**Hand-over after the customer visit: fourth axis for small valve bodies**

The customer mills valve bodies on several sides, one at a time, and his machining centre waits for the operator. He needs a four-spindle CNC rotary table: it bolts to the machine's table as a fourth axis and turns four workpieces together. Other shops with this class of machine have asked too, so plan for 40 a year. This is a premium product. Accuracy and uptime sell it before price does.

**What it must do**
- Workpieces swing up to 120 mm and weigh up to 15 kg each. For some jobs the unit lies on its back, workpieces upward, with 30 kg on each spindle.
- Heavy milling at standstill: hold 250 N m at every spindle.
- Light cuts while turning: 20 N m at all four spindles at once.
- Turn at 150°/s or faster. Index error at most 90 arcseconds.
- Flood coolant and chips, two shifts a day.

**Room and mass**
- At most 900 mm long, 170 mm deep and 260 mm high when upright.
- At most 140 kg with oil, for the shop's hoist.

**What it must fit**
- Machine table: T-slots 14 mm wide and 75 mm apart, square to the spindle row, with M12 T-bolts.
- His tailstocks: centre height 120 mm.
- His fixtures: they centre in a 30 H7 bore, with a draw bar through it, and use eight M6 on a 55 mm circle or eight M5 on 80 mm. An 8 mm pin at radius 40 mm sets the angle.
- One free servo axis: 230 V, 750 W, 3000 rpm, absolute encoder.
- Clamping oil from the machine at 25 to 34 bar, with a tank line, both G1/4.
- Electrics to EN 60204-1.

**Design reasoning**

## What the brief comes down to

Three load cases set the sizes:

- **Milling at standstill:** 250 N m at each spindle, with the oil at its lowest, 25 bar.
- **Cutting while turning:** 4 × 20 = 80 N m from one 750 W motor. At 3000 rpm that motor gives 2.39 N m.
- **Weight:** 147 N across a spindle when upright, 294 N along it on its back. Both are small, so stiffness and accuracy choose the bearings.

The 170 mm depth is the hard limit. Bearings, worm wheel and clamp must all line up within it.

## Four spindles in a row, one motor at the end

| Choice | Taken | Alternative | Why it loses |
|---|---|---|---|
| Pitch | 150, two T-slots | 225, three T-slots | adds 3 × 75 to a length of 816: 1041, over 900 |
| Motor | at the right end | behind the housing | 150 + 80 flange = 230 deep |
| | | on top | 198 + 80 = 278 high |
| Reduction | 90:1 | 45:1, worm alone | 2.39 × 45 × 0.5 / 4 = 13 N m a spindle |
| | | 180:1 | 3000 / 180 = 16.7 rpm, or 100°/s |
| Worm line | four coupled worms | one long worm shaft | 450 mm at 20 K over the iron grows 0.11, which turns the last wheel by 0.11 / 56.25 rad, or 400 arcseconds |
| Front bearing | one crossed roller, 16 wide | pair of angular contact, 2 × 22 | 28 deeper: 178 |
| Clamp | two discs, four faces | one disc, two faces | 170 N m at 25 bar |

At 90:1 the spindles turn at 33.3 rpm, or 200°/s. With half the power lost in the gears, each gets 2.39 × 90 × 0.5 / 4 = 27 N m.

## Turning four spindles without play building up

The worms lie 72 below the spindles, in an oil bath. Each has one start and an axial module of 2.5, and drives a bronze wheel of 45 teeth. The lead angle is 4.5°, under the friction angle of 5.7° at a standing friction of 0.10, so a stopped spindle should hold itself.

Wear must be taken up at each spindle separately. The two flanks of each worm have different leads, 7.74 and 7.99, so the thread thickens along its length. Each worm runs in its own sleeve. Moving the sleeve 1 mm takes up 0.032 of backlash, and a new one has 4 mm to go. Two wedge pins, set by screws from the rear face, move the sleeve and lock it.

Floating-cross couplings join the worms. They pass torque but no thrust, so each worm can grow alone. It can also be shifted 2 mm toward its neighbour, or 3 mm away, before that one must follow. Their clamp hubs also let the four spindles be set to one angle, through plugs in the top.

The motor sits at spindle height, which leaves room below it for sockets and wiring. That is 72 above the worm line. A direct 2:1 pair of module 1.5 would need a 64-tooth gear, 99 across its tips, reaching 1.5 below the base. With an idler the train is 24, 36 and 48 teeth, and the largest gear is 75 across.

## Holding 250 N m in a few millimetres of depth

A ring piston, 122 outside and 70 inside, has 7,841 mm². At 25 bar it pushes with 19.6 kN, less 3.25 kN of return springs. Four faces at radius 52 and a friction of 0.10 hold 16.35 kN × 4 × 0.10 × 0.052 = 340 N m.

The two discs and two fixed plates are 0.61 thick. Shims of 0.91 leave 0.15 at each face, so the stroke is 0.2 + 4 × 0.15 = 0.8. The plates' friction rings hang on narrow bridges: they yield along the axis and have no play about it.

Four 6 mm dowels at radius 22.5 join the discs to the spindle. At 34 bar the clamp slips at 487 N m. Without help from the screws, each dowel then takes 487 / (4 × 0.0225) = 5.4 kN, or 191 MPa in shear.

## Upright and on its back

Upright, all spindle bearings dip in the oil. On its back, the front bearings stand above it. They get grease from nipples sunk in the base, which is then free. The rear face is flat, with two key seats and four M12 threads for a sub-plate.

## Materials and processes at 40 a year

| Pieces | Material | Process | What it asks of the shape |
|---|---|---|---|
| Housing | cast iron GJL-300 | full-mould casting, milling, honing | rounded cores; bores reached from front, rear and both ends |
| Gear case | cast iron GJL-300 | milled from continuous-cast bar | a plain block, sound round the oil ways |
| Motor cover | aluminium A356 | sand casting | one core, 5 mm walls |
| Spindle, tail ring, worm sleeve | 42CrMo4 | turned, nitrided, ground | seats ground in one holding |
| Worm | 31CrMoV9 | turned, thread chased, nitrided, ground, lapped | ends tapered below the thread's root |
| Worm wheel | bronze CuSn12 | turned, teeth milled and lapped | teeth eased at their ends |
| Coupling cross | bronze CuSn12 | turned, slots milled | slots open at the rim |
| Spur gears | 42CrMo4 | turned, hobbed, nitrided | pinion hub 32, under the 32.25 root, clears the hob |
| Piston, wedge pins, coupling hubs | 42CrMo4 | turned, then milled or drilled | round blanks |
| Front ring, spacer, carrier, rear plate, end cap, input retainer, feed tube | C45 | turned | fits cut in one chucking where possible |
| Discs, clamp plates, shims, wheel rings | spring steel | laser-cut | flat |
| Return springs | spring steel | coiled | ends ground |
| Tail spacer | C45 | laser-cut, ground to fit | flat |
| Spring seat, input shaft, idler pin | 42CrMo4 | turned; shaft and pin ground | centre holes in shaft and pin |
| Gaskets | rubber NBR | laser-cut | flat |
| Top covers | S235 | laser-cut | flat |
| Tie plate, plug bracket | DC01 | laser-cut, folded | one bend radius, 1.6 |

Bought: motor, clamp valve, pressure switches, bearings, seals, springs' wire, sockets and fasteners.

## Order of assembly

1. Build each worm into its sleeve on the bench. Feed two units into the tunnel from each end, and lock each with its wedge pins before the next goes in. Then fit input unit and end cap.
2. Lift each wheel over its worm from the rear, enter the spindle from the front, screw its front ring down, then screw the wheel on.
3. From the rear, add bearing, carrier, discs, plates, tail ring and cylinder.
4. Fit gear case, valve, switches and motor. Plug in the wiring with the cover standing 100 off, then close it.
5. Set backlash and angle, grind the four faceplates together, and fill with oil and grease.

## Check against the brief

| Target | Verdict |
|---|---|
| 900 × 170 × 260 | met: 816 over the end cap, 150, 228 without hose fittings; room for check valve and accumulator to be shown, with 32 left above port P |
| 140 kg | about 115 kg estimated; to be weighed |
| Swing 120 | met: 30 between neighbours, 9 to the end flange |
| 15 kg, and 30 kg on its back | weight met at the main bearing: 294 N against a rating of 42.1 kN; overhang of long workpieces to be tested |
| 250 N m held | 340 calculated, about 310 after seal friction and plate bending; friction to be tested |
| 20 N m while turning | 27 calculated; efficiency to be tested |
| 150°/s | met: 200 |
| 90 arcseconds | from one side at a steady temperature, (0.008 wheel pitch + 0.004 worm lead + 0.008 pilot) / 56.25 = 73, to be tested; missed if the approach side changes, since 0.04 of backlash is 147, so the machine's control must be set to end every index from the same side, with an overshoot of 0.5°, or 1,800 arcseconds, on the way back; to be tested with off-centre workpieces too, whose weight may cross the backlash: the offset that the spindle's drag can hold is to be worked out |
| Centre height 120 | met nominally, bores within 0.03; to be measured |
| T-slots, fixtures, servo axis, oil ports | met: bolt slots 14 wide at ±75 and ±225, keyway at the middle; 30 H7 bore, open to the rear, eight M6 on 55, eight M5 on 80, pin hole 8 H8 at radius 40; motor 230 V, 750 W, 3000 rpm; ports P and T both G1/4; encoder protocol to be agreed |
| Coolant, two shifts, uptime | sealing to be tested; life of seals, worm wheels and clamp plates to be worked out |
| EN 60204-1 | earth continuity and insulation to be tested |
| Premium price | not costed |

Weak spots, all still open:

- **Lost oil pressure opens the clamps.** The worms should then hold, with their backlash. Clamping by spring would need 12 kN; the 18 coil springs in this ring give 3.3 kN. In mid-cut a freed workpiece could break the cutter and throw pieces, so before release port P must get a check valve and a small accumulator, drained before service, that keep the clamps shut until the clamp switch has stopped feed and cutter. This need is missed: the model that follows has neither. Still to be worked out are the clamp valve's leakage, the time that feed and cutter take to stop, the accumulator's volume from both, and a place for it and the check valve. The clamp valve clamps with its coil dead, since the stop button cuts its current.
- **The clamp plates' bridges are highly stressed.** I estimate about 1,050 MPa when a clamp slips. Before release their fatigue life, with the notches at the slots' ends, has to be worked out and then shown by an endurance test; if it falls short, the slots must be laid out anew, since wider bridges alone would leave less length to bend along the axis.
- **Backlash can't be set to zero.** It changes by up to 0.018 over a turn. Cuts while turning must therefore push steadily one way; whether the customer's jobs do is to be asked.
- **On its back, the sub-plate covers the backlash screws and the spindles' rear ends.** Set the backlash first; draw bars need holes in the sub-plate. That plate isn't in the model yet, and the customer has still to say which draw bars it must pass.

design.py (build123d, millimetres) builds the pieces and their assembly, and ends with product, the parts list, where each made piece names the folder of its shop programs. Its other words: bodies: what moves as one, the first standing still; joins: how the copies of a body hold; joints: a tree, each at 0 in the pose drawn; after: joints that move first; holds_by: the pair that keeps a setting, or hand, or load; stops: copies that meet at the end of a range; couples: gears, screws, belts and cables; springs: their two ends; cables: drawn only; order: each copy with the way it comes from, and how far; show: about six seconds of the product at work; stands: false if it is held, hung or bolted down; mounted: what a wall, door or bench holds; along: threaded on before the wire is fixed; bends: pressed aside as the other moves; part_of: the larger machine; yearly: how many are made in a year; spec: the ratings, loads, sizes and flows of such a product; drives: what moves each axis; tools: tool points with their payload; harnesses: wires and cables with their ends, holds and runs, cut to length; fills: oil, gas, sand, potting or vacuum in a vessel, not drawn; tolerances: datums, sizes and fits that matter, by piece. Part 1 of 5:

FILE: design.py
"""Four-spindle CNC rotary table: one servo motor, three spur gears, four coupled worms, four hydraulic disc clamps."""

import math

from build123d import *


# x runs along the row from its middle, y backward from the housing's front face, z up from the base.
LEFT, RIGHT, FRONT, REAR, DOWN, UP = (-1, 0, 0), (1, 0, 0), (0, -1, 0), (0, 1, 0), (0, 0, -1), (0, 0, 1)
ABOVE, BELOW = (Align.CENTER, Align.CENTER, Align.MIN), (Align.CENTER, Align.CENTER, Align.MAX)

# Threads as (major diameter, pitch), and the holes that screws pass
M4, M5, M6, M8, M12, M16 = (4, 0.7), (5, 0.8), (6, 1), (8, 1.25), (12, 1.75), (16, 2)
M12_FINE, M12_PLUG, M16_FINE, M17_FINE = (12, 1), (12, 1.5), (16, 1.5), (17, 1)
G1_8, G1_4, G1_2, UNF_3_4 = (9.728, 0.907), (13.157, 1.337), (20.955, 1.814), (19.05, 1.588)
CLEAR = {M4: 4.5, M5: 5.5, M6: 6.6, M8: 9}
COUNTERBORE = {M5: 9.5, M6: 10.5, M8: 14}
TAP_RUN_OUT = 2.5  # pitches of core hole under a blind thread
SLIP = 0.03  # off a spigot's diameter
K5, N7 = 0.01, 0.02  # interference of a bearing's turning ring: inner, outer
HUB_PRESS = 0.02  # and of a wheel on its shaft
SHOULDER_R, KEYWAY_R = 0.6, 0.5  # in the corners of hardened pieces
CENTRE_DEPTH, DRILL_ANGLE = 3, 118  # 60 degree centre holes; the point of a twist drill
EDGE, LEAD_IN = 0.5, 1  # broken edges, and those that an O-ring passes

# Bearings and lip seals as (bore, outside, width); O-rings as (bore, cord)
MAIN_BEARING, REAR_BEARING = (80, 120, 16), (55, 90, 18)
TAPER_BEARING, WORM_BEARING, GEAR_BEARING = (17, 40, 13.25), (17, 40, 12), (12, 28, 8)
FRONT_SEAL, REAR_SEAL, INPUT_SEAL = (95, 110, 10), (60, 75, 8), (17, 30, 7)  # the front seal comes off over the faceplate, in its ring
FRONT_ORING, TUBE_ORING, WEDGE_ORING, CASE_ORING, CAP_ORING, VALVE_ORING = (120, 2), (5.5, 1.5), (9, 1.5), (10, 1.5), (50, 2), (16.4, 2.2)
OUTER_ORING, INNER_ORING, PLATE_ORING, TAIL_ORING, MOTOR_ORING = (117, 2.5), (70, 2.5), (143, 1.5), (33, 1), (70, 1.5)
FACE_GLAND, CASE_GLAND_D, MOTOR_GLAND_D = 1.15, 13, 74  # room for a 1.5 cord between two faces
FRONT_GLAND, FRONT_GLAND_D = 1.7, 125.2  # behind the front ring, which a narrow bearing lets in 0.12 further
GROOVES = {1: (0.8, 1.5), 1.5: (1.15, 2), 2: (1.6, 2.7), 2.5: (2, 3)}  # room for an O-ring in a bore, by its cord: depth and width
GASKET_T, GASKET_SEATED = 0.5, 0.4  # free, and under its cover
SEAL_SUNK = 0.5  # a lip seal under the face round it
# DIN 471 circlips by shaft: groove diameter, lug, band, gap
CIRCLIPS = {12: (11.5, 3.3, 1.8, 3.3), 14: (13.4, 3.5, 2.1, 3.5), 17: (16.2, 3.8, 2.3, 3.8)}
CIRCLIP_T, CIRCLIP_SLOT = 1, 1.1
BONDED_BORE, BONDED_WEB_D, BONDED_D, BONDED_T, BONDED_LIP = 13.74, 16.2, 20.57, 2.03, 0.3  # bonded seal G1/4; free, its lip stands out on each side

# The row of spindles
COUNT, PITCH, CENTRE_H = 4, 150, 120
SPINDLE_X = [(i - (COUNT - 1) / 2) * PITCH for i in range(COUNT)]

# Housing, outside
HOUSING_X0, HOUSING_X1, HOUSING_DEPTH, HOUSING_H = -308, 316, 130, 198
CORNER_R, TOP_EDGE_R = 8, 2
RIDGE_Y, RIDGE_H, RIDGE_R = 91, 205, 6
FOOT_Y, FOOT_H, LEDGE_Y, LEDGE_H = -20, 22, -12, 27
END_FLANGE_X = 294
SLOT_W, SLOT_IN = 14, 10  # for M12 T-bolts, whose axes lie this far inside the base's edge
RECESS_W, RECESS_H, RECESS_Y = 64, 22, 5
REAR_RECESS_DEPTH = 23
KEYWAY_W, KEYWAY_DEPTH = 14, 4  # keys for T-slots 14, ISO 299
BASE_KEY_Y = (10, 116)  # threads for the keys, which like the T-bolts suit the machine's table
BACK_Z, BACK_THREAD_DEPTH, BACK_KEY_L = (58, 182), 20, 36  # on its back it lies on a sub-plate, with four M12 and two keys 14
TOP_HOLE_Y, TOP_SEAT_D = 56, 26  # three plugs: for filling, for eye bolts M12 x 1.5, and for the key that phases the spindles
TOP_SEAT_DEPTH, TOP_THREAD_DEPTH, TOP_RING_T = 4.5, 22, 1.5
COVER_L, COVER_W, COVER_T, COVER_R, COVER_Y = 84, 48, 3.04, 6, 44
COVER_SCREWS = (70, 36)
WINDOW_L, WINDOW_W, WINDOW_R = 56, 30, 8

# Spindle and front ring
FACE_D, FACE_Y, FACE_T, BORE_D = 94.5, -10, 7.5, 30
INNER_PCD, OUTER_PCD, FACE_HOLES, PIN_HOLE_D, PIN_HOLE_DEPTH = 55, 80, 8, 8, 7
INNER_THREAD_DEPTH, OUTER_THREAD_DEPTH, WHEEL_THREAD_DEPTH, TAIL_THREAD_DEPTH = 12, 10, 12, 13.5
TRACK_LEAD = 1.5  # a cone from the faceplate's rim up to the seal's track
RING_D, RING_Y, RING_T, RING_PCD, RING_SCREWS = 148, -4, 10, 134.5, 12
RING_LIP_D, RING_LIP_T, RING_SINK = 96, 2, 6.2
RING_GAP = 0.3  # the ring presses on the split outer ring of the bearing, not on the housing; its screws take 4 N m
RECESS_PLAY = 0.4  # round the front rings, the carriers' flanges and the clamp plates
RING_FLOOR_Y = RING_Y + RING_T + RING_GAP
MAIN_Y = 9
MAIN_MIDDLE_Y, MAIN_END_Y = MAIN_Y + MAIN_BEARING[2] / 2, MAIN_Y + MAIN_BEARING[2]
RING_L, SPIGOT_D = MAIN_Y - RING_Y, MAIN_BEARING[1] - SLIP
SPACER_D, SPACER_PLAY, WHEEL_GAP = 92, 0.1, 0.6  # the wheel bears on the spacer, clear of the spindle's shoulder
# On its back the main bearings lie above the oil and run in grease, from nipples that are sunk in the base, which is then free.
# The front seals are packed with it; a collar on each spacer keeps it in, and lets old grease out and, upright, the oil in
NIPPLE_POCKET_D, NIPPLE_POCKET_DEPTH, NIPPLE_THREAD_DEPTH, NIPPLE_SHANK_L = 25, 13, 8, 5.5
COLLAR_D, COLLAR_Y0, COLLAR_Y1 = 109, 26, 30

# Worm drive, right-handed, one start, lead angle 4.5 degrees
WORM_MODULE, WHEEL_TEETH, PRESSURE_ANGLE, WORM_SPAN = 2.5, 45, 20, 72  # axial module
WORM_Y, WORM_Z = 52, CENTRE_H - WORM_SPAN
WHEEL_D = WORM_MODULE * WHEEL_TEETH
WORM_D, WORM_LEAD = 2 * WORM_SPAN - WHEEL_D, math.pi * WORM_MODULE
FLANK_ANGLES = (17.5, 22.5)  # dual lead: both flanks keep the wheel's base pitch, and 1 to the right takes up 0.032 of backlash
FLANK_LEADS = [WORM_LEAD * math.cos(math.radians(PRESSURE_ANGLE)) / math.cos(math.radians(a)) for a in FLANK_ANGLES]
WORM_TIP_D, WORM_ROOT_D, WORM_BACKLASH = 36.5, 25.5, 0.04  # the backlash when cold, with room for worm and wheel to grow
# Both are lapped. Lead and pitch are summed errors, with the run-out in them; the run-out of the wheel's pilot is set against the main bearing's.
# Together that is 73 arcseconds at worst, and over a turn the backlash changes by 0.018 at most
WORM_FLANKS = {"lead": 0.004, "run_out": 0.004, "thickness_variation": 0.002, "ra": 0.4}
WHEEL_FLANKS = {"pitch": 0.008, "run_out": 0.005, "thickness_variation": 0.003, "ra": 0.4}
WORM_END_D, WORM_TIP_HALF = 24.8, 15  # the ends taper to under the root, so that the thread runs out without a feather edge
WHEEL_W, WHEEL_RIM_D, WHEEL_CHAMFER, THROAT_D = 18, 119.5, 2.5, WHEEL_D + 2 * WORM_MODULE
ROOT_PLAY, FLANK_RUN_OUT, CROWN = 1, 0.25, 0.01  # the round root clears the worm's tip; the teeth's ends are eased, so that oil is drawn in
WHEEL_PILOT_D, WHEEL_PILOT_L, WHEEL_LEAD_D, WHEEL_PCD = 60, 7, 59.8, 70  # its screws draw the wheel onto the short pilot
WHEEL_Y = WORM_Y - WHEEL_W / 2
WHEEL_SCREW_ANGLES, WHEEL_PIN_ANGLES = (45, 90, 135, 225, 270, 315), (0, 180)
WHEEL_RING_D, WHEEL_RING_BORE, WHEEL_RING_T = 82, 60.2, 1.52
WHEEL_TURN = -90  # a tooth points down at the worm
DOWEL_D, DOWEL_SUNK, DOWEL_HOLE_DEPTH, WHEEL_PIN_L, TAIL_DOWEL_L = 6, 8, 8.5, 26, 16

# Worm line, along x from each spindle
THREAD_HALF, NECK_HALF, NECK_D, NECK_R, RIB_W, RIB_D = 26, 32, 23, 0.8, 3.5, 33
RIB_X1 = -NECK_HALF - TAPER_BEARING[2]
RIB_X0 = RIB_X1 - RIB_W
NUT_X = RIB_X0 - TAPER_BEARING[2]
NUT_D, NUT_W = 28, 10
NUT_THREAD_X, UNDERCUT_D, UNDERCUT_W = NUT_X - NUT_W - EDGE, 15.4, 2
CLIP_X, CLIP_LAND, STUB_D = NECK_HALF + WORM_BEARING[2], 2.5, 15
STUB_X = CLIP_X + CLIP_LAND
# Oldham couplings pass torque alone: a worm may grow or be shifted 2 toward its neighbour or 3 away, and lie 0.5 off its line
COUPLING_D, COUPLING_HUB_W, COUPLING_GAP, INPUT_GAP, CROSS_T, SLIT = 42, 10.5, 10, 12, 8, 1.5
COUPLING_GAPS = [COUPLING_GAP] * (COUNT - 1) + [INPUT_GAP]
DOG_W, DOG_L, DOG_FROM, DOG_PLAY, CROSS_SLOT_FROM, CROSS_SLOT_R = 8, 7.5, 12, 0.01, 7, 3.5
COUPLING_SEAT, COUPLING_SCREW_R = 8.5, 14  # a screw at 15 N m holds 43 N m in oil, three times the motor's peak
COUPLING_TURN = -7  # each right hub's screw looks at the plug above it
WORM_X0, WORM_X1 = NUT_THREAD_X - COUPLING_HUB_W, STUB_X + COUPLING_HUB_W
TUNNEL_D, SLEEVE_D, SLEEVE_X1, SLEEVE_WINDOW_D = 54, 53.99, 46, 121
SLEEVE_TRAVEL, SLEEVE_MIDDLE = 2.5, -1.5  # each way from its middle; new, a sleeve has 4 to go to the right, or 0.13 of backlash
SLEEVE_RELIEF_D, SLEEVE_RELIEF_HALF, SLEEVE_RAMP = 41, 31, 2  # the ramps lead the bearings into their seats
FLOATING_SEAT_D = WORM_BEARING[1] + 0.01  # G6: this ring slides
SLEEVE_NOSE, SLEEVE_DRAIN_D = 3, 12  # tapered ends find the tunnel; oil passes the mesh and leaves under the worm
# From the rear, two splayed screws push wedge pins against the square shoulders of two notches: they shift the sleeve and keep it from turning.
# Locked at 10 N m they press with 3 kN along the sleeve and not across it, so that the bearing seats stay round
NOTCH_X, NOTCH_L, NOTCH_W, NOTCH_CORNER_D, NOTCH_DEPTH = 19, 12, 12, 3.5, 9
ADJUSTER_SPLAY, ADJUSTER_TILT = 45, 15  # in mid travel a pin's axis meets its shoulder at the sleeve's skin
ADJUSTER_MOUTH, ADJUSTER_THREAD_DEPTH, ADJUSTER_L = 64, 23, 16  # the thread begins so far from there
ADJUSTER_WAY_D, ADJUSTER_WAY_L = 17, 24  # room for the screw and its key
WAY_POCKET_L, WAY_POCKET_H, WAY_POCKET_Z, WAY_POCKET_WALL = 32, 20, 28, 4  # takes the feather edge off the slanted mouths
WAY_POCKET_DEPTH, WAY_POCKET_DISH = 4, 4  # upright, then at 45 degrees
WEDGE_D, WEDGE_L, WEDGE_TIP, WEDGE_GROOVE_AT, WEDGE_THREAD_DEPTH = 12, 51, 4, 26, 6  # the bevel begins so far beyond the pin's axis
WEDGE_NOSE_D, WEDGE_NOSE_L = 11.6, 17  # relieved, so that the pin bears on solid iron and not on the thin lip where its bore meets the tunnel
WEDGE_SLOPE = 1 / math.tan(math.radians(ADJUSTER_SPLAY))
CAP_D, CAP_T, CAP_PCD, CAP_SPIGOT, CAP_SINK = 78, 11, 65, 10, 5.2
CAP_GROOVE_AT, CAP_ROOM_D, CAP_FLOOR = -6.7, 34, 4
RETAINER_RIB_D, BEARING_FLOAT = 26, 0.5
RETAINER_R, RETAINER_PCD = 8, 90  # a square flange: its screws lie outside the driven gear, so that the input unit goes in and comes out whole

# Clamp: two discs on the spindle, two plates fixed at their rims, four friction faces
TAIL_Y = 76
REAR_Y = TAIL_Y + REAR_BEARING[2]  # floor of the housing's rear counterbore
REAR_D, REAR_PCD, REAR_SINK, PLATE_END_Y = 146, 133, 6.5, HOUSING_DEPTH - 0.5
CARRIER_T, CARRIER_RELIEF, CARRIER_VENT_D, CARRIER_VENT_PCD = 4, 0.5, 3, 114
CARRIER_D = MAIN_BEARING[1] - 0.15  # in this play it settles in line with the main bearing before the rear screws clamp it
DISC_D, FRICTION_BORE, DISC_T, SHIM_T = 109, 99, 0.61, 0.91
DISC_GAP, PACK_T = (SHIM_T - DISC_T) / 2, 2 * DISC_T + SHIM_T  # the shims set the four running gaps
PACK_Y, PACK_D, PACK_FREE_D = REAR_Y + CARRIER_T, REAR_D - RECESS_PLAY, 124
DISC_Y, PLATE_Y = PACK_Y - DISC_GAP - DISC_T, PACK_Y + PACK_T
FLEX_SLOT_W, FLEX_SLOT_PCDS, FLEX_BRIDGE_W, FLEX_BRIDGES = 2, (111.5, 121.5), 6, 8
TAIL_END_Y, TAIL_RING_Y = REAR_Y + 0.3, DISC_Y + PACK_T
TAIL_PCD, TAIL_PILOT_D, TAIL_PILOT_L, TAIL_PILOT_DEPTH, TAIL_GROOVE_AT = 45, 35, 5, 6, 1.5
DISC_BORE, DOWEL_POCKET = 35.2, 4
# Dowels m6, in holes H7 that are reamed through discs, spacer and spindle together, carry the clamp's whole torque without play, at 5.5 kN each
TAIL_DOWEL_ANGLES, TAIL_SCREW_ASIDE = (0, 90, 180, 270), 27
TAIL_SCREW_ANGLES = [a + side * TAIL_SCREW_ASIDE for a in TAIL_DOWEL_ANGLES for side in (-1, 1)]  # at 15 N m their friction takes 270 N m off the dowels
PISTON_D, PISTON_BORE, PISTON_PLAY, PISTON_GAP = 122, 70, 0.15, 0.2
STROKE = PISTON_GAP + 4 * DISC_GAP  # to the pack, and on until its four gaps are shut
NOSE_H, PISTON_BOSS_D = 1, 102
PISTON_Y, PISTON_FACE_Y, PISTON_GROOVE_Y, CYLINDER_END_Y, OIL_ROOM = PLATE_Y + PISTON_GAP, 105.5, 110.8, 118, 1.5
HUB_BORE, PLATE_GROOVE_Y, PULL_DEPTH, CYLINDER_R = 61, 110, 10, 0.4
SNAP_Y, SNAP_GROOVE_D, SNAP_SLOT, SNAP_T, SNAP_BAND, SNAP_GAP = 101.2, 68.8, 1.6, 1.5, 2.3, 8  # snap ring SW 70
SEAT_D, SEAT_T, SEAT_ROOM_D = 98, 3.5, 75
# 65 N a mm each: together 2300 N at home and 3250 N clamped, or 3 to 4.2 bar on the piston; with ground ends they are solid at 9, and 11 long when clamped
SPRINGS, SPRING_PCD, SPRING_D, SPRING_WIRE, SPRING_COILS, SPRING_L, SPRING_FREE_L = 18, 87.5, 10, 1.8, 3, 11.8, 13.8
SPRING_Y, SPRING_POCKET_D = 104.2, 10.5
FEED_R, FEED_D, TUBE_D, TUBE_L, TUBE_IN, TUBE_PLAY, TUBE_LAND = 67, 3.3, 8, 17, 5, 0.2, 1
INLET_D, INLET_W, INLET_REACH = 20, 3, 6.5  # a crescent in the cylinder's wall, behind the piston's O-ring

# Housing, inside
SHOULDER_D, CORE_R = 110, 6
CHAMBER_D, CHAMBER_Y0, CHAMBER_Y1, CHAMBER_TAPER = 130, 31, 75, 9  # room to lift a wheel over its worm
WINDOW_Y, PASSAGE_Y0, PASSAGE_Y1, PASSAGE_Z0, PASSAGE_Z1 = 49.5, 34, 65, 88, 162
SUMP_X, SUMP_L, SUMP_W, SUMP_Z0, SUMP_Z1, CHANNEL_W = 63, 26, 68, 13, 59, 16  # a channel under the tunnel links the sumps
RELIEF_D, RELIEF_LEAD, RELIEF_TAPER = 60, 10, 7  # the tunnel is cored wider round each coupling; its cones lead the sleeves in again
WELL_X, WELL_Y, WELL_D = 74, 44, 16  # down to each coupling, for the oil and the key
GALLERY_Y, GALLERY_Z, GALLERY_D, BRANCH_D, CROSS_X = 84, 188, 8, 6, 280
SIGHT_AT = (55, 105)  # the oil stands at the glass and reaches the worms either way up; upright it is 39 over the lowest rollers
SUMP_DRAIN_X, SUMP_DRAIN_Z = 282, 12
BREATHER_AT, AIR_WAY_D, END_DRILL_DEPTH = (43, 150), 5, 42  # the gear room breathes through the wheel chambers

# Gear case and motor cover
CASE_T, CASE_H = 50, 228
CASE_RELIEF = 1  # case and cover stand back from base and rear face, so that only the housing bears on the machine's table
CASE_X1, CASE_Y1, CASE_Z0 = HOUSING_X1 + CASE_T, HOUSING_DEPTH - CASE_RELIEF, CASE_RELIEF
CASE_W, CASE_Y = CASE_Y1 - FOOT_Y, (CASE_Y1 + FOOT_Y) / 2
DRAIN_X, DRAIN_Z, DRAIN_D, DRAIN_SINK = 340, 19, 15, 20
HOOD_X1, HOOD_FLANGE_X, HOOD_NOTCH_X, HOOD_STEP_X, HOOD_STEP_Z = 497, 379, 420, 455.5, 43
HOOD_CORNER, HOOD_LIFT, HOOD_SCREW_IN, HOOD_SINK = 27.5, 1, 8, 6.5
HOOD_WALL, HOOD_CORE_R, HOOD_END_R, HOOD_HOLE_D, HOOD_VENT_Y = 5, 4, 3, 7, 22
HOOD_X0 = CASE_X1 + GASKET_SEATED
HOOD_SCREWS = [(y, z) for y in (FOOT_Y + HOOD_SCREW_IN, CASE_Y1 - HOOD_SCREW_IN) for z in (CASE_Z0 + HOOD_SCREW_IN, CASE_H - HOOD_SCREW_IN)]
CASE_WALL, GEAR_ROOM_D, IDLER_ROOM_D, GEAR_ROOM_R, CASE_SINK = 16, 80, 62, 12, 9
CASE_SCREWS = [(0, 40), (0, 170), (68, 170), (115, 160), (104, 18)]
CASE_DOWELS, CASE_DOWEL_D, CASE_DOWEL_L, CASE_DOWEL_PRESS, DOWEL_SLOT = [(-7, 70), (-7, 192)], 8, 24, 0.01, 2  # tight in the housing; the case has a hole and a slot
CASE_LEVEL_Z = 40  # the gear room's own oil stands at this height
CORD_D, CORD_GROOVE_W, CORD_GLAND, CORD_OUT = 2.5, 3.2, 1.9, 3.5  # seal round the gear room

# Spur gears and servo motor, 80 flange
GEAR_MODULE, PINION_TEETH, IDLER_TEETH, GEAR_TEETH, GEAR_BACKLASH = 1.5, 24, 36, 48, 0.03
RATIO = WHEEL_TEETH * GEAR_TEETH / PINION_TEETH
MOTOR_Z = CENTRE_H
MOTOR_SQUARE, MOTOR_PCD, MOTOR_SPIGOT_D, MOTOR_SPIGOT_H, MOTOR_FLANGE_T = 80, 90, 70, 3, 8
MOTOR_SHAFT_D, MOTOR_SHAFT_L, MOTOR_KEY_W, MOTOR_L, ENCODER_W, ENCODER_L = 19, 35, 6, 112, 76, 23
MOTOR_PLUGS, MOTOR_PLUG_R = (45, 61.5, 78), 52  # thermal protector, power and encoder, behind the flange
MOTOR_SOCKETS = [(7.1, 4.1, 6), (9.8, 9.8, 9), (13.1, 7.1, 6)]  # their rooms, for Micro-Fit 2x1, Mini-Fit 2x2 and Micro-Fit 2x4
GEAR_X, GEAR_W, GEAR_BORE = CASE_X1 - MOTOR_SHAFT_L, 14, 14
KEY_W, KEY_L, KEY_SEAT, KEY_SEAT_R, KEY_HUB, MOTOR_KEY_HUB = 5, 12, 3, 0.38, 2.3, 2.8  # DIN 6885
PINION_W, PINION_L, PINION_HUB_D, PINION_SCREW_AT = 16, 27, 32, 21.5
IDLER_LIP, IDLER_LIP_D, IDLER_COLLAR_D, IDLER_SHANK_D, IDLER_SHANK_L, IDLER_PRESS = 1.5, 24, 16, 10, 14, 0.015
IDLER_LAND, IDLER_NOSE_D, IDLER_NOSE_L = 3, 10, GEAR_X - HOUSING_X1 - 0.5  # the pin ends just short of the housing, which keeps it in
IDLER_RELIEF_D, IDLER_RELIEF_L = 28.6, 2.5  # undercut at the floor of the bearing seat
GEAR_SPAN, PINION_SPAN = GEAR_MODULE * (GEAR_TEETH + IDLER_TEETH) / 2, GEAR_MODULE * (PINION_TEETH + IDLER_TEETH) / 2
IDLER_RISE = (GEAR_SPAN**2 - PINION_SPAN**2 + (MOTOR_Z - WORM_Z) ** 2) / (2 * (MOTOR_Z - WORM_Z))
IDLER_Y, IDLER_Z = WORM_Y + math.sqrt(GEAR_SPAN**2 - IDLER_RISE**2), WORM_Z + IDLER_RISE
INPUT_X, INPUT_BEARING_X = SPINDLE_X[-1] + WORM_X1 + INPUT_GAP, HOUSING_X1 + CAP_T - WORM_BEARING[2]
NOSE_X, NOSE_RELIEF_D, NOSE_RELIEF = CASE_X1 - CASE_WALL + EDGE, 20, 1.5  # the input shaft's second bearing, in the case's wall

# Valve in a size 08 three-way cavity, pressure switches, ports and sockets
SWITCH_Y, VALVE_H, SWITCH_H, SWITCH_STUD_L = (50, 20), 75, 50, 12
CAVITY = [(17.5, 18.5), (15.87, 32.5), (14.27, 43.5)]  # diameter and depth of its steps
CAVITY_THREAD_DEPTH, CAVITY_LEAD, CAVITY_LEAD_ANGLE = 12.5, 1, 30
CAVITY_MOUTH_D, CAVITY_MOUTH_ANGLE = 20.6, 15  # the cone for the valve's O-ring, ISO 11926 size 8
CAVITY_MOUTH_L = (CAVITY_MOUTH_D - UNF_3_4[0]) / 2 / math.tan(math.radians(CAVITY_MOUTH_ANGLE))
P_X, PORT_DEPTH, PORT_DRILL, SMALL_PLUG_DEPTH = CASE_X1 - 28.5, 13, 5, 10  # P on top of the gear case
T_X, T_Y, T_SEAT_D, T_SEAT_DEPTH = 296, 110, 28, 2  # T on top of the housing's ridge, with room all round for a socket spanner
LINK_X, LINK_Z = CASE_X1 - 15.5, 184  # a plugged drilling from the rear and one through the joint lead from the cavity to T
OIL_WAYS = [*[(y, GALLERY_Z) for y in (GALLERY_Y, *SWITCH_Y)], (T_Y, LINK_Z)]  # through the joint: valve, switches, return
ENCODER_SOCKET, CLAMP_SOCKET, POWER_SOCKET, SOCKET_Z = 50, 76, 102, 28  # their y in the cover's step, so that the rear face stays flat
SOCKET_TAIL, SOCKET_FLANGE_T, SOCKET_SHANK_L = 15, 4, 8
# M12 A, IEC 61076-2-101, and M17: thread, height, the cup's bore and depth, the hexagon
M12_NOSE, M17_NOSE = (M12_FINE, 14, 8.2, 9, 19), (M17_FINE, 18, 14, 12, 19)
POWER_PINS, ENCODER_PINS, CLAMP_PINS = (1, 8, 6), (0.8, 5.5, 7), (1, 5, 4)  # diameter, circle, how many stand round the middle one
SOLDER_CUP_L, SOLDER_CUP_WALL = 3, 0.4
SWITCH_NOSE_L = 10  # M12 A, four pins
COIL_SOCKET, COIL_SOCKET_WALL, COIL_SOCKET_R, COIL_SOCKET_FROM, COIL_SOCKET_TO = (11.2, 16.2, 14), 2, 28, 16, 36  # Deutsch DT04-2P, beside the coil
COIL_PIN_D, COIL_PIN_L, COIL_PIN_PITCH = 1.6, 12, 5
EARTH_AT, EARTH_DEPTH, LUG_T, LUG_L, LUG_W, LUG_TUBE_D, LUG_TUBE_L, WASHER_T = (70, 22), 7, 1.6, 14, 8, 4.2, 7, 0.9
HOOD_EARTH_AT, EARTH_BOSS_X = (115, 60), 7  # inside the cover's mouth, where it passes under the plug bracket; both lugs' seats are masked from the paint
BOSS_W, BOSS_L, BOSS_R, BOSS_SPOT_D, BOSS_SPOT_DEPTH = 10, 14, 2.5, 12, 2  # cast in the cover, for its earth lug and the tie plate

# What holds the wiring: a tie plate in the cover, behind the sockets, and a plug bracket on the gear case, behind the motor
SHEET_T, BEND_R, SHEET_CORNER_R, BRACKET_THREAD_DEPTH = 1.52, 1.6, 3, 8
BEND_OUT = BEND_R + SHEET_T
TIE_SLOT_L, TIE_SLOT_W, TIE_SLOT_SPAN = 6, 2, 7  # a pair for each tie 3.6 wide, of heat-stabilised nylon
TIE_BOSS_X, TIE_SCREW_SPAN, TIE_SCREW_Z = 14, 26, 16
TIE_PLATE_X, TIE_PLATE_Z, TIE_PLATE_L, TIE_PLATE_W, TIE_PLATE_H = HOOD_X0 + TIE_BOSS_X + BOSS_SPOT_DEPTH - SHEET_T, 25, 47, 66, 8
SOCKET_TIE_X, LOOP_TIE_X = 422, 398
SPLICE_X = (SOCKET_TIE_X + LOOP_TIE_X) / 2
TIES = {ENCODER_SOCKET: (SOCKET_TIE_X, SPLICE_X), CLAMP_SOCKET: (SOCKET_TIE_X, LOOP_TIE_X), POWER_SOCKET: (SOCKET_TIE_X, LOOP_TIE_X)}
BRACKET_Y, BRACKET_Z, BRACKET_L, BRACKET_W, BRACKET_H, BRACKET_LEDGE_L = 97, 133, 96, 34, 20, 88
BRACKET_SCREW_SPAN, BRACKET_SCREW_OUT, BRACKET_TIE_Z = 20, 13, 144
PAIR_X, PAIR_OUT, PAIR_CUT_OUT = 84, 10.5, (10.9, 7.2)  # for the ears of a Micro-Fit 2x3 panel housing
PAIR_AT = (CASE_X1 + PAIR_X, BRACKET_Y + PAIR_OUT, BRACKET_Z - BRACKET_W / 2 - BEND_OUT)

# Ratings
CLAMP_BAR, PAYLOAD_KG, BACK_PAYLOAD_KG = 34.3, 15, 30  # on each spindle: standing on the base, and lying on its back
MOTOR_TORQUE, MOTOR_PEAK, MOTOR_RPM, EFFICIENCY = 2.39, 7.2, 3000, 0.5
RATED_TORQUE, PEAK_TORQUE = (int(torque * RATIO * EFFICIENCY) for torque in (MOTOR_TORQUE, MOTOR_PEAK))
CLAMP_FORCE = round(CLAMP_BAR / 10 * math.pi / 4 * (PISTON_D**2 - PISTON_BORE**2), -2)


# ---------------------------------------------------------------- places


def facing(point, way):
    """A place whose z axis points out of a face."""
    return Plane(origin=point, z_dir=way).location


def round_about(diameter, angles, z=0):
    """Places on a bolt circle."""
    return [Rot(0, 0, a) * Pos(diameter / 2, 0, z) for a in angles]


def spaced(count, start=0):
    return [start + 360 * k / count for k in range(count)]


def along_x(x, y, z):
    """A place whose z axis points to the right, with its y axis up."""
    return Pos(x, y, z) * Plane.YZ.location


def meshing(turn, teeth, centre, mate_teeth, mate_centre):
    """The turn at which a gear's mate shows it a gap."""
    line = math.degrees(math.atan2(mate_centre[1] - centre[1], mate_centre[0] - centre[0]))
    return line + 180 + (teeth * (line - turn) - 180) / mate_teeth


FLIP = Rot(180, 0, 0)
STATIONS = [Plane((x, 0, CENTRE_H), x_dir=LEFT, z_dir=REAR).location for x in SPINDLE_X]  # z runs backward, y up
WORMS = [along_x(x, WORM_Y, WORM_Z) for x in SPINDLE_X]
RING_ANGLES, CORNER_ANGLES = spaced(RING_SCREWS, 15), spaced(4, 45)
REAR_ANGLES = [a for a in spaced(12) if a % 180 != 90]  # none at the oil feed, none over the worm
COVERS = [Pos(x, COVER_Y, HOUSING_H) for x in SPINDLE_X]
COVER_HOLES = list(GridLocations(*COVER_SCREWS, 2, 2))
END_CAP_AT, RETAINER_AT = along_x(HOUSING_X0, WORM_Y, WORM_Z) * FLIP, along_x(HOUSING_X1, WORM_Y, WORM_Z)
SHOULDERS = {side: Rot(0, 0, -ADJUSTER_TILT) * Plane((TUNNEL_D / 2, 0, side * NOTCH_X), x_dir=(0, 0, -side), z_dir=RIGHT).location for side in (-1, 1)}  # beside a worm; z runs outward, x to the other one
ADJUSTERS = {side: shoulder * Rot(0, -ADJUSTER_SPLAY, 0) for side, shoulder in SHOULDERS.items()}
CAP_HOLES, RETAINER_HOLES = (round_about(pcd, CORNER_ANGLES, CAP_T) for pcd in (CAP_PCD, RETAINER_PCD))
CAP_MOUTHS = [cap * hole for cap, holes in ((END_CAP_AT, CAP_HOLES), (RETAINER_AT, RETAINER_HOLES)) for hole in holes]
FEED_MOUTH = Pos(0, FEED_R, 0) * FLIP
COUPLING_SCREW_SEAT = facing((COUPLING_SEAT, -COUPLING_SCREW_R, COUPLING_HUB_W / 2), RIGHT)
BLEED_AT, CROSS_AT = facing((HOUSING_X0, GALLERY_Y, GALLERY_Z), LEFT), facing((CROSS_X, HOUSING_DEPTH, GALLERY_Z), REAR)
GALLERY_END_AT = facing((HOUSING_X1, GALLERY_Y, GALLERY_Z), RIGHT)
SIGHT_GLASS_SEAT, BREATHER_SEAT = (facing((HOUSING_X0, *spot), LEFT) for spot in (SIGHT_AT, BREATHER_AT))
SUMP_DRAIN_AT = facing((SUMP_DRAIN_X, HOUSING_DEPTH, SUMP_DRAIN_Z), REAR)
NIPPLE_SEATS = [Pos(x, MAIN_MIDDLE_Y, NIPPLE_POCKET_DEPTH) * FLIP for x in SPINDLE_X]
CASE_DRAIN_AT, CASE_LEVEL_AT = facing((DRAIN_X, FOOT_Y + DRAIN_SINK, DRAIN_Z), FRONT), facing((DRAIN_X, CASE_Y1, CASE_LEVEL_Z), REAR)
TOP_SEATS = [Pos(x + PITCH / 2, TOP_HOLE_Y, HOUSING_H - TOP_SEAT_DEPTH) for x in SPINDLE_X[:-1]]
BASE_KEYS = [Pos(0, y, KEYWAY_DEPTH) * FLIP for y in BASE_KEY_Y]
BACK_KEYS = [facing((0, HOUSING_DEPTH - KEYWAY_DEPTH, z), REAR) for z in BACK_Z]
BACK_HOLES = [facing((side * PITCH, HOUSING_DEPTH, z), REAR) for side in (-1, 1) for z in BACK_Z]
P_PORT, T_PORT, LINK_AT = (P_X, GALLERY_Y, CASE_H), (T_X, T_Y, RIDGE_H - T_SEAT_DEPTH), facing((LINK_X, CASE_Y1, LINK_Z), REAR)
MOTOR_AT = Plane((CASE_X1, WORM_Y, MOTOR_Z), x_dir=REAR, z_dir=LEFT).location  # plugs and key point down
PINION_TURN = -90
IDLER_TURN = meshing(PINION_TURN, PINION_TEETH, (WORM_Y, MOTOR_Z), IDLER_TEETH, (IDLER_Y, IDLER_Z))
GEAR_TURN = meshing(IDLER_TURN, IDLER_TEETH, (IDLER_Y, IDLER_Z), GEAR_TEETH, (WORM_Y, WORM_Z))
PINION_AT = along_x(GEAR_X, WORM_Y, MOTOR_Z) * Rot(0, 0, PINION_TURN)
PINION_SCREW_MOUTH = facing((0, PINION_HUB_D / 2, PINION_SCREW_AT), REAR)
IDLER_AT = along_x(GEAR_X, IDLER_Y, IDLER_Z) * Rot(0, 0, IDLER_TURN)
GEAR_AT = along_x(GEAR_X, WORM_Y, WORM_Z) * Rot(0, 0, GEAR_TURN)
TIE_PLATE_AT = Pos(TIE_PLATE_X, CLAMP_SOCKET, TIE_PLATE_Z) * FLIP
BRACKET_AT = Plane((CASE_X1, BRACKET_Y, BRACKET_Z), x_dir=RIGHT, z_dir=REAR).location
TIE_SCREWS = [(CLAMP_SOCKET + side * TIE_SCREW_SPAN / 2, TIE_SCREW_Z) for side in (-1, 1)]
BRACKET_SCREWS = [(BRACKET_Y + BRACKET_SCREW_OUT, BRACKET_Z + side * BRACKET_SCREW_SPAN / 2) for side in (-1, 1)]


# ---------------------------------------------------------------- sketches and features


def outline(points, plane=Plane.XY, radius=0):
    """A closed sketch of straight lines."""
    with BuildSketch(plane) as sketch:
        with BuildLine():
            Polyline(*points, close=True)
        make_face()
        if radius:
            fillet(sketch.vertices(), radius)
    return sketch.sketch


def stepped(start, outside, inside=(), zero=0):
    """Half the section of a turned piece that begins at start: each step is (diameter, where it ends)."""

    def side(steps):
        begins = [start] + [end for _, end in steps]
        return [(d / 2, z - zero) for (d, end), begin in zip(steps, begins) for z in (begin, end)]

    return outline(side(outside) + side(inside or [(0, outside[-1][1])])[::-1], Plane.XZ)


def rims(part, *circles):
    """The round edges about the z axis with these (diameter, z)."""
    return [e for e in part.edges().filter_by(GeomType.CIRCLE) if any(abs(e.radius - d / 2) < 1e-3 and (e.arc_center - Vector(0, 0, z)).length < 1e-3 for d, z in circles)]


def ends(part):
    """The edges of both end faces."""
    levels = part.edges().group_by(Axis.Z)
    return levels[0] + levels[-1]


def square_edges(part):
    """The outside edges at which two faces meet at a right angle, each with the ways in which its faces look."""
    ways = {}
    for face in part.faces():
        for edge in face.edges():
            ways.setdefault(edge, []).append(face.normal_at(edge @ 0.5))
    square = {edge: pair for edge, pair in ways.items() if abs(pair[0].dot(pair[-1])) < 1e-3}
    return {edge: (a, b) for edge, (a, b) in square.items() if not part.is_inside(edge @ 0.5 + (a - b) * EDGE / 2)}


def drill(places, diameter, depth):
    with Locations(*places):
        Cylinder(diameter / 2, depth, align=BELOW, mode=Mode.SUBTRACT)


def drill_pointed(places, diameter, depth):
    """A blind hole that ends in the drill's point."""
    drill(places, diameter, depth)
    with Locations(*[place * Pos(0, 0, -depth) for place in places]):
        Cone(0, diameter / 2, diameter / 2 / math.tan(math.radians(DRILL_ANGLE / 2)), align=BELOW, mode=Mode.SUBTRACT)


def core_hole(thread):
    """The nearest stock drill."""
    d = thread[0] - thread[1]
    return round(d, 1) if d < 13 else round(2 * d) / 2


def tap(places, thread, depth, core=drill):
    """A thread, and its deeper core hole."""
    drill(places, thread[0], depth)
    core(places, core_hole(thread), depth + TAP_RUN_OUT * thread[1])


def lead_in(places, diameter, length, angle=45):
    with Locations(*places):
        Cone(diameter / 2, diameter / 2 + length * math.tan(math.radians(angle)), length, align=BELOW, mode=Mode.SUBTRACT)


def o_ring_groove(bore, ring, start):
    """The groove of an O-ring that seals in a bore, as (diameter, start, end)."""
    depth, width = GROOVES[ring[1]]
    return bore - 2 * depth, start, start + width


def grooved(diameter, groove, end):
    """The steps of a diameter with a groove in it."""
    floor, start, stop = groove
    return [(diameter, start), (floor, stop), (diameter, end)]


def centre_holes(start, end):
    """In both ends of a shaft that is ground between centres."""
    with Locations(Pos(0, 0, start) * FLIP, Pos(0, 0, end)):
        Cone(0, CENTRE_DEPTH * math.tan(math.radians(30)), CENTRE_DEPTH, align=BELOW, mode=Mode.SUBTRACT)


def counterbore(places, thread, sink, depth):
    drill(places, CLEAR[thread], depth)
    drill(places, COUNTERBORE[thread], sink)


def keyway(bore, width, depth, length):
    """Through a hub, toward +x; DIN 6885"""
    with BuildPart() as slot:
        with BuildSketch():
            RectangleRounded(bore / 2 + depth, width, KEYWAY_R, align=(Align.MIN, Align.CENTER))
        extrude(amount=length)
    return slot.part


def flipped(places):
    return [place * FLIP for place in places]


def block(x0, x1, y0, y1, z0, z1, radius=0):
    """A box between its faces, with all edges rounded if it is a core."""
    with BuildPart() as box:
        with Locations((x0, y0, z0)):
            Box(x1 - x0, y1 - y0, z1 - z0, align=Align.MIN)
        if radius:
            fillet(box.edges(), radius)
    return box.part


def gear_outline(module, teeth, backlash):
    """Involute teeth, 2.25 modules deep; one points along x."""
    pitch_r = module * teeth / 2
    base_r, root_r, tip_r = pitch_r * math.cos(math.radians(PRESSURE_ANGLE)), pitch_r - 1.25 * module, pitch_r + module
    low_r = max(base_r, root_r)
    radii = [low_r + (tip_r - low_r) * share for share in (0, 0.1, 0.3, 0.6, 1)]

    def involute(r):
        angle = math.acos(min(base_r / r, 1))
        return math.tan(angle) - angle

    def point(r, tooth, side):
        half = math.pi / (2 * teeth) - backlash / (2 * pitch_r) + involute(pitch_r) - involute(r)
        angle = math.radians(360 * tooth / teeth) + side * half
        return r * math.cos(angle), r * math.sin(angle)

    with BuildSketch() as sketch:
        with BuildLine():
            for k in range(teeth):
                for side in (-1, 1):
                    Spline(*[point(r, k, side) for r in radii])
                    if base_r > root_r:
                        Line(point(root_r, k, side), point(base_r, k, side))
                RadiusArc(point(tip_r, k, -1), point(tip_r, k, 1), -tip_r)
                RadiusArc(point(root_r, k, 1), point(root_r, k + 1, -1), -root_r)
        make_face()
    return sketch.sketch


# ---------------------------------------------------------------- housing and its covers


def housing_body():
    """The casting's outside: body, rear ridge, foot and end flange."""
    with BuildPart() as ridge:
        add(block(HOUSING_X0, HOUSING_X1, RIDGE_Y, HOUSING_DEPTH, 0, RIDGE_H))
        top = ridge.edges().group_by(Axis.Z)[-1]
        fillet([top.sort_by(Axis.X)[0], top.sort_by(Axis.Y)[0]], RIDGE_R)
    with BuildPart() as body:
        add(block(HOUSING_X0, HOUSING_X1, 0, HOUSING_DEPTH, 0, HOUSING_H))
        fillet(body.edges().group_by(Axis.Z)[-1].sort_by(Axis.X)[0], CORNER_R)
        fillet(body.edges().group_by(Axis.Y)[0].sort_by(Axis.Z)[-1], TOP_EDGE_R)
        add(ridge.part)
        foot = [(FOOT_Y, 0), (RECESS_Y, 0), (RECESS_Y, LEDGE_H), (LEDGE_Y, LEDGE_H), (LEDGE_Y, FOOT_H), (FOOT_Y, FOOT_H)]
        extrude(outline(foot, Plane.YZ.offset(HOUSING_X0)), HOUSING_X1 - HOUSING_X0, dir=RIGHT)
        with BuildSketch(Plane.XZ.offset(-FOOT_Y)) as flange:
            Polygon((SPINDLE_X[-1], 0), (HOUSING_X1, 0), (HOUSING_X1, RIDGE_H), (END_FLANGE_X, RIDGE_H), (END_FLANGE_X, FOOT_H), (SPINDLE_X[-1], FOOT_H), align=None)
            fillet(flange.vertices().sort_by_distance((END_FLANGE_X, FOOT_H))[0], CORNER_R)
        extrude(amount=FOOT_Y - HOUSING_DEPTH)
    return body.part


def housing_edges(body):
    """Those with an even chamfer: not the ledge's ends, nor the ridge's short ends and the slots' rims inside the rear recesses, which are filed by hand."""

    def apart(edge):
        _, y, z = (round(c, 3) for c in edge @ 0.5)
        return y == RIDGE_Y or (y == LEDGE_Y and edge.geom_type == GeomType.CIRCLE) or (z == FOOT_H and RIDGE_Y < y < HOUSING_DEPTH)

    return {edge: ways for edge, ways in square_edges(body).items() if not apart(edge)}

def housing_cores():
    """Wheel chambers, the passage between them, a sump at each coupling and a well at all but the last, the channel, inspection windows"""
    r, half = CHAMBER_D / 2, SUMP_L / 2
    with BuildPart() as chamber:
        revolve(outline([(0, CHAMBER_Y0), (r, CHAMBER_Y0), (r, CHAMBER_Y1), (r - CHAMBER_TAPER, CHAMBER_Y1 + CHAMBER_TAPER), (0, CHAMBER_Y1 + CHAMBER_TAPER)], Plane.XZ), Axis.Z)
    with BuildPart() as relief:
        Cylinder(RELIEF_D / 2, SUMP_L + 2 * RELIEF_LEAD)
        chamfer(ends(relief), RELIEF_LEAD, RELIEF_TAPER, reference=relief.faces().filter_by(GeomType.CYLINDER)[0])
    sumps = [x + SUMP_X for x in SPINDLE_X]
    with BuildPart() as cores:
        add([s * chamber.part for s in STATIONS])
        add(block(SPINDLE_X[0], SPINDLE_X[-1], PASSAGE_Y0, PASSAGE_Y1, PASSAGE_Z0, PASSAGE_Z1, CORE_R))
        add([block(x - half, x + half, WORM_Y - SUMP_W / 2, WORM_Y + SUMP_W / 2, SUMP_Z0, SUMP_Z1, CORE_R) for x in sumps])
        add(block(SPINDLE_X[0] - CHANNEL_W, sumps[-1], WORM_Y - CHANNEL_W / 2, WORM_Y + CHANNEL_W / 2, SUMP_Z0, WORM_Z, CORE_R))
        add([w * Pos(0, 0, SUMP_X) * relief.part for w in WORMS])
        with Locations(*[(x + WELL_X, WELL_Y, WORM_Z) for x in SPINDLE_X[:-1]]):
            Cylinder(WELL_D / 2, CENTRE_H - WORM_Z, align=ABOVE)
        with BuildSketch(Plane.XY.offset(CENTRE_H)):
            with Locations(*[(x, WINDOW_Y) for x in SPINDLE_X]):
                RectangleRounded(WINDOW_L, WINDOW_W, WINDOW_R)
        extrude(amount=HOUSING_H - CENTRE_H)
    return cores.part


# The housing's bores and drillings as (mouths, diameter, depth), and its threads as (mouths, thread, depth)
FRONTS, REARS = [s * Pos(0, 0, FOOT_Y) * FLIP for s in STATIONS], [s * Pos(0, 0, HOUSING_DEPTH) for s in STATIONS]
FEEDS = [s * Pos(0, FEED_R, REAR_Y) for s in STATIONS]
HOUSING_BORES = [
    (FRONTS, RING_D + RECESS_PLAY, RING_FLOOR_Y - FOOT_Y),
    (FRONTS, MAIN_BEARING[1], MAIN_END_Y - FOOT_Y),  # H7 for the crossed roller bearing
    (FRONTS, FRONT_GLAND_D, RING_Y + RING_T + FRONT_GLAND - FOOT_Y),
    (FRONTS, SHOULDER_D, CHAMBER_Y1 - FOOT_Y),
    (REARS, REAR_D, HOUSING_DEPTH - REAR_Y),  # H7 for the rear plate
    (REARS, MAIN_BEARING[1], HOUSING_DEPTH - CHAMBER_Y1),  # H7 for the carrier
]
# H6 for the worm sleeves: a half from each end, for two sleeves; they meet in the second sump
HOUSING_TUNNELS = [([mouth], TUNNEL_D, abs(SPINDLE_X[1] + SUMP_X - mouth.position.X)) for mouth in (END_CAP_AT, RETAINER_AT)]
HOUSING_SPOT_FACES = [([seat * Pos(0, 0, depth) for seat in seats], d, depth) for seats, d, depth in (
    (TOP_SEATS, TOP_SEAT_D, TOP_SEAT_DEPTH),
    ([Pos(T_PORT)], T_SEAT_D, T_SEAT_DEPTH),
    (NIPPLE_SEATS, NIPPLE_POCKET_D, NIPPLE_POCKET_DEPTH),
)]
HOUSING_GALLERIES = [
    ([GALLERY_END_AT, BLEED_AT], GALLERY_D, (HOUSING_X1 - HOUSING_X0 + GALLERY_D) / 2),  # from the valve to the clamps; its halves meet in the middle
    ([CROSS_AT], PORT_DRILL, HOUSING_DEPTH - SWITCH_Y[-1] + 4),  # from the gallery to the switches
]
HOUSING_DRILLINGS = [
    ([along_x(HOUSING_X1, y, GALLERY_Z) for y in SWITCH_Y], BRANCH_D, HOUSING_X1 - CROSS_X + 4),
    (FEEDS, PORT_DRILL, REAR_Y - GALLERY_Y),  # from the gallery to each clamp
    ([along_x(HOUSING_X1, T_Y, LINK_Z)], BRANCH_D, HOUSING_X1 - T_X),  # from the valve to port T
    ([along_x(HOUSING_X1, *BREATHER_AT)], AIR_WAY_D, END_DRILL_DEPTH),
]
# Threads whose core holes go through the wall, as (mouths, thread, depth, depth of the hole)
HOUSING_PORTS = [
    (TOP_SEATS, M12_PLUG, TOP_THREAD_DEPTH, HOUSING_H - PASSAGE_Z1 + CORE_R),
    ([BREATHER_SEAT], G1_4, PORT_DEPTH, END_DRILL_DEPTH),
    ([SIGHT_GLASS_SEAT], G1_2, PORT_DEPTH, END_DRILL_DEPTH),
    ([SUMP_DRAIN_AT], G1_4, PORT_DEPTH, HOUSING_DEPTH - WORM_Y - SUMP_W / 2 + 2 * CORE_R),
    ([Pos(T_PORT)], G1_4, PORT_DEPTH, T_PORT[2] - LINK_Z + 4),  # port T, ISO 1179-1
    (NIPPLE_SEATS, M6, NIPPLE_THREAD_DEPTH, CENTRE_H - SHOULDER_D / 2 - NIPPLE_POCKET_DEPTH),  # to the groove round each main bearing
]
HOUSING_THREADS = [
    ([s * p * FLIP for s in STATIONS for p in round_about(RING_PCD, RING_ANGLES, RING_FLOOR_Y)], M6, 12),
    ([c * p for c in COVERS for p in COVER_HOLES], M5, 10),
    ([s * p for s in STATIONS for p in round_about(REAR_PCD, REAR_ANGLES, REAR_Y)], M6, 12.5),
    ([mouth * Pos(0, 0, -CAP_T) for mouth in CAP_MOUTHS], M5, 9.5),
    (BASE_KEYS + BACK_KEYS, M5, 11),
    (BACK_HOLES, M12, BACK_THREAD_DEPTH),
    ([along_x(HOUSING_X1, y, z) for y, z in CASE_SCREWS], M8, 16),
    ([BLEED_AT, CROSS_AT], G1_8, SMALL_PLUG_DEPTH),
]
# Holes that lie open to the hand, as (mouths, diameter)
HOUSING_MOUTHS = [*[row[:2] for row in HOUSING_SPOT_FACES], (BACK_HOLES, M12[0]), ([BLEED_AT, CROSS_AT], G1_8[0]), ([SUMP_DRAIN_AT, Pos(T_PORT)], G1_4[0]), (BASE_KEYS + BACK_KEYS, M5[0])]
HOUSING_DOWELS = ([along_x(HOUSING_X1, y, z) for y, z in CASE_DOWELS], CASE_DOWEL_D - CASE_DOWEL_PRESS, CASE_DOWEL_L / 2 + 1)
HOUSING_TUBE_SEATS = (FEEDS, TUBE_D, TUBE_IN + TUBE_PLAY)
# The adjusters slant up from the rear face, on both sides of each nut recess
ADJUSTER_THREADS = ([w * a * Pos(0, 0, ADJUSTER_MOUTH) for w in WORMS for a in ADJUSTERS.values()], M16, ADJUSTER_THREAD_DEPTH)
ADJUSTER_WAYS = ([mouth * Pos(0, 0, ADJUSTER_WAY_L) for mouth in ADJUSTER_THREADS[0]], ADJUSTER_WAY_D, ADJUSTER_WAY_L)
# Each pocket's ends; the first runs out of the housing, the last stops short of the gear case
WAY_POCKET_STARTS = [HOUSING_X0 - WAY_POCKET_H / 2] + [x + (PITCH - WAY_POCKET_L) / 2 for x in SPINDLE_X]
WAY_POCKET_ENDS = [x - (PITCH - WAY_POCKET_L) / 2 for x in SPINDLE_X] + [HOUSING_X1 - WAY_POCKET_WALL]
WAY_POCKETS = [((start + end) / 2, end - start) for start, end in zip(WAY_POCKET_STARTS, WAY_POCKET_ENDS)]
WEDGE_MOUTH = ADJUSTER_MOUTH - ADJUSTER_THREAD_DEPTH - TAP_RUN_OUT * M16[1]
WEDGE_BORES = ([w * a * Pos(0, 0, WEDGE_MOUTH) for w in WORMS for a in ADJUSTERS.values()], WEDGE_D, WEDGE_MOUTH + WEDGE_D / 2 + 1)
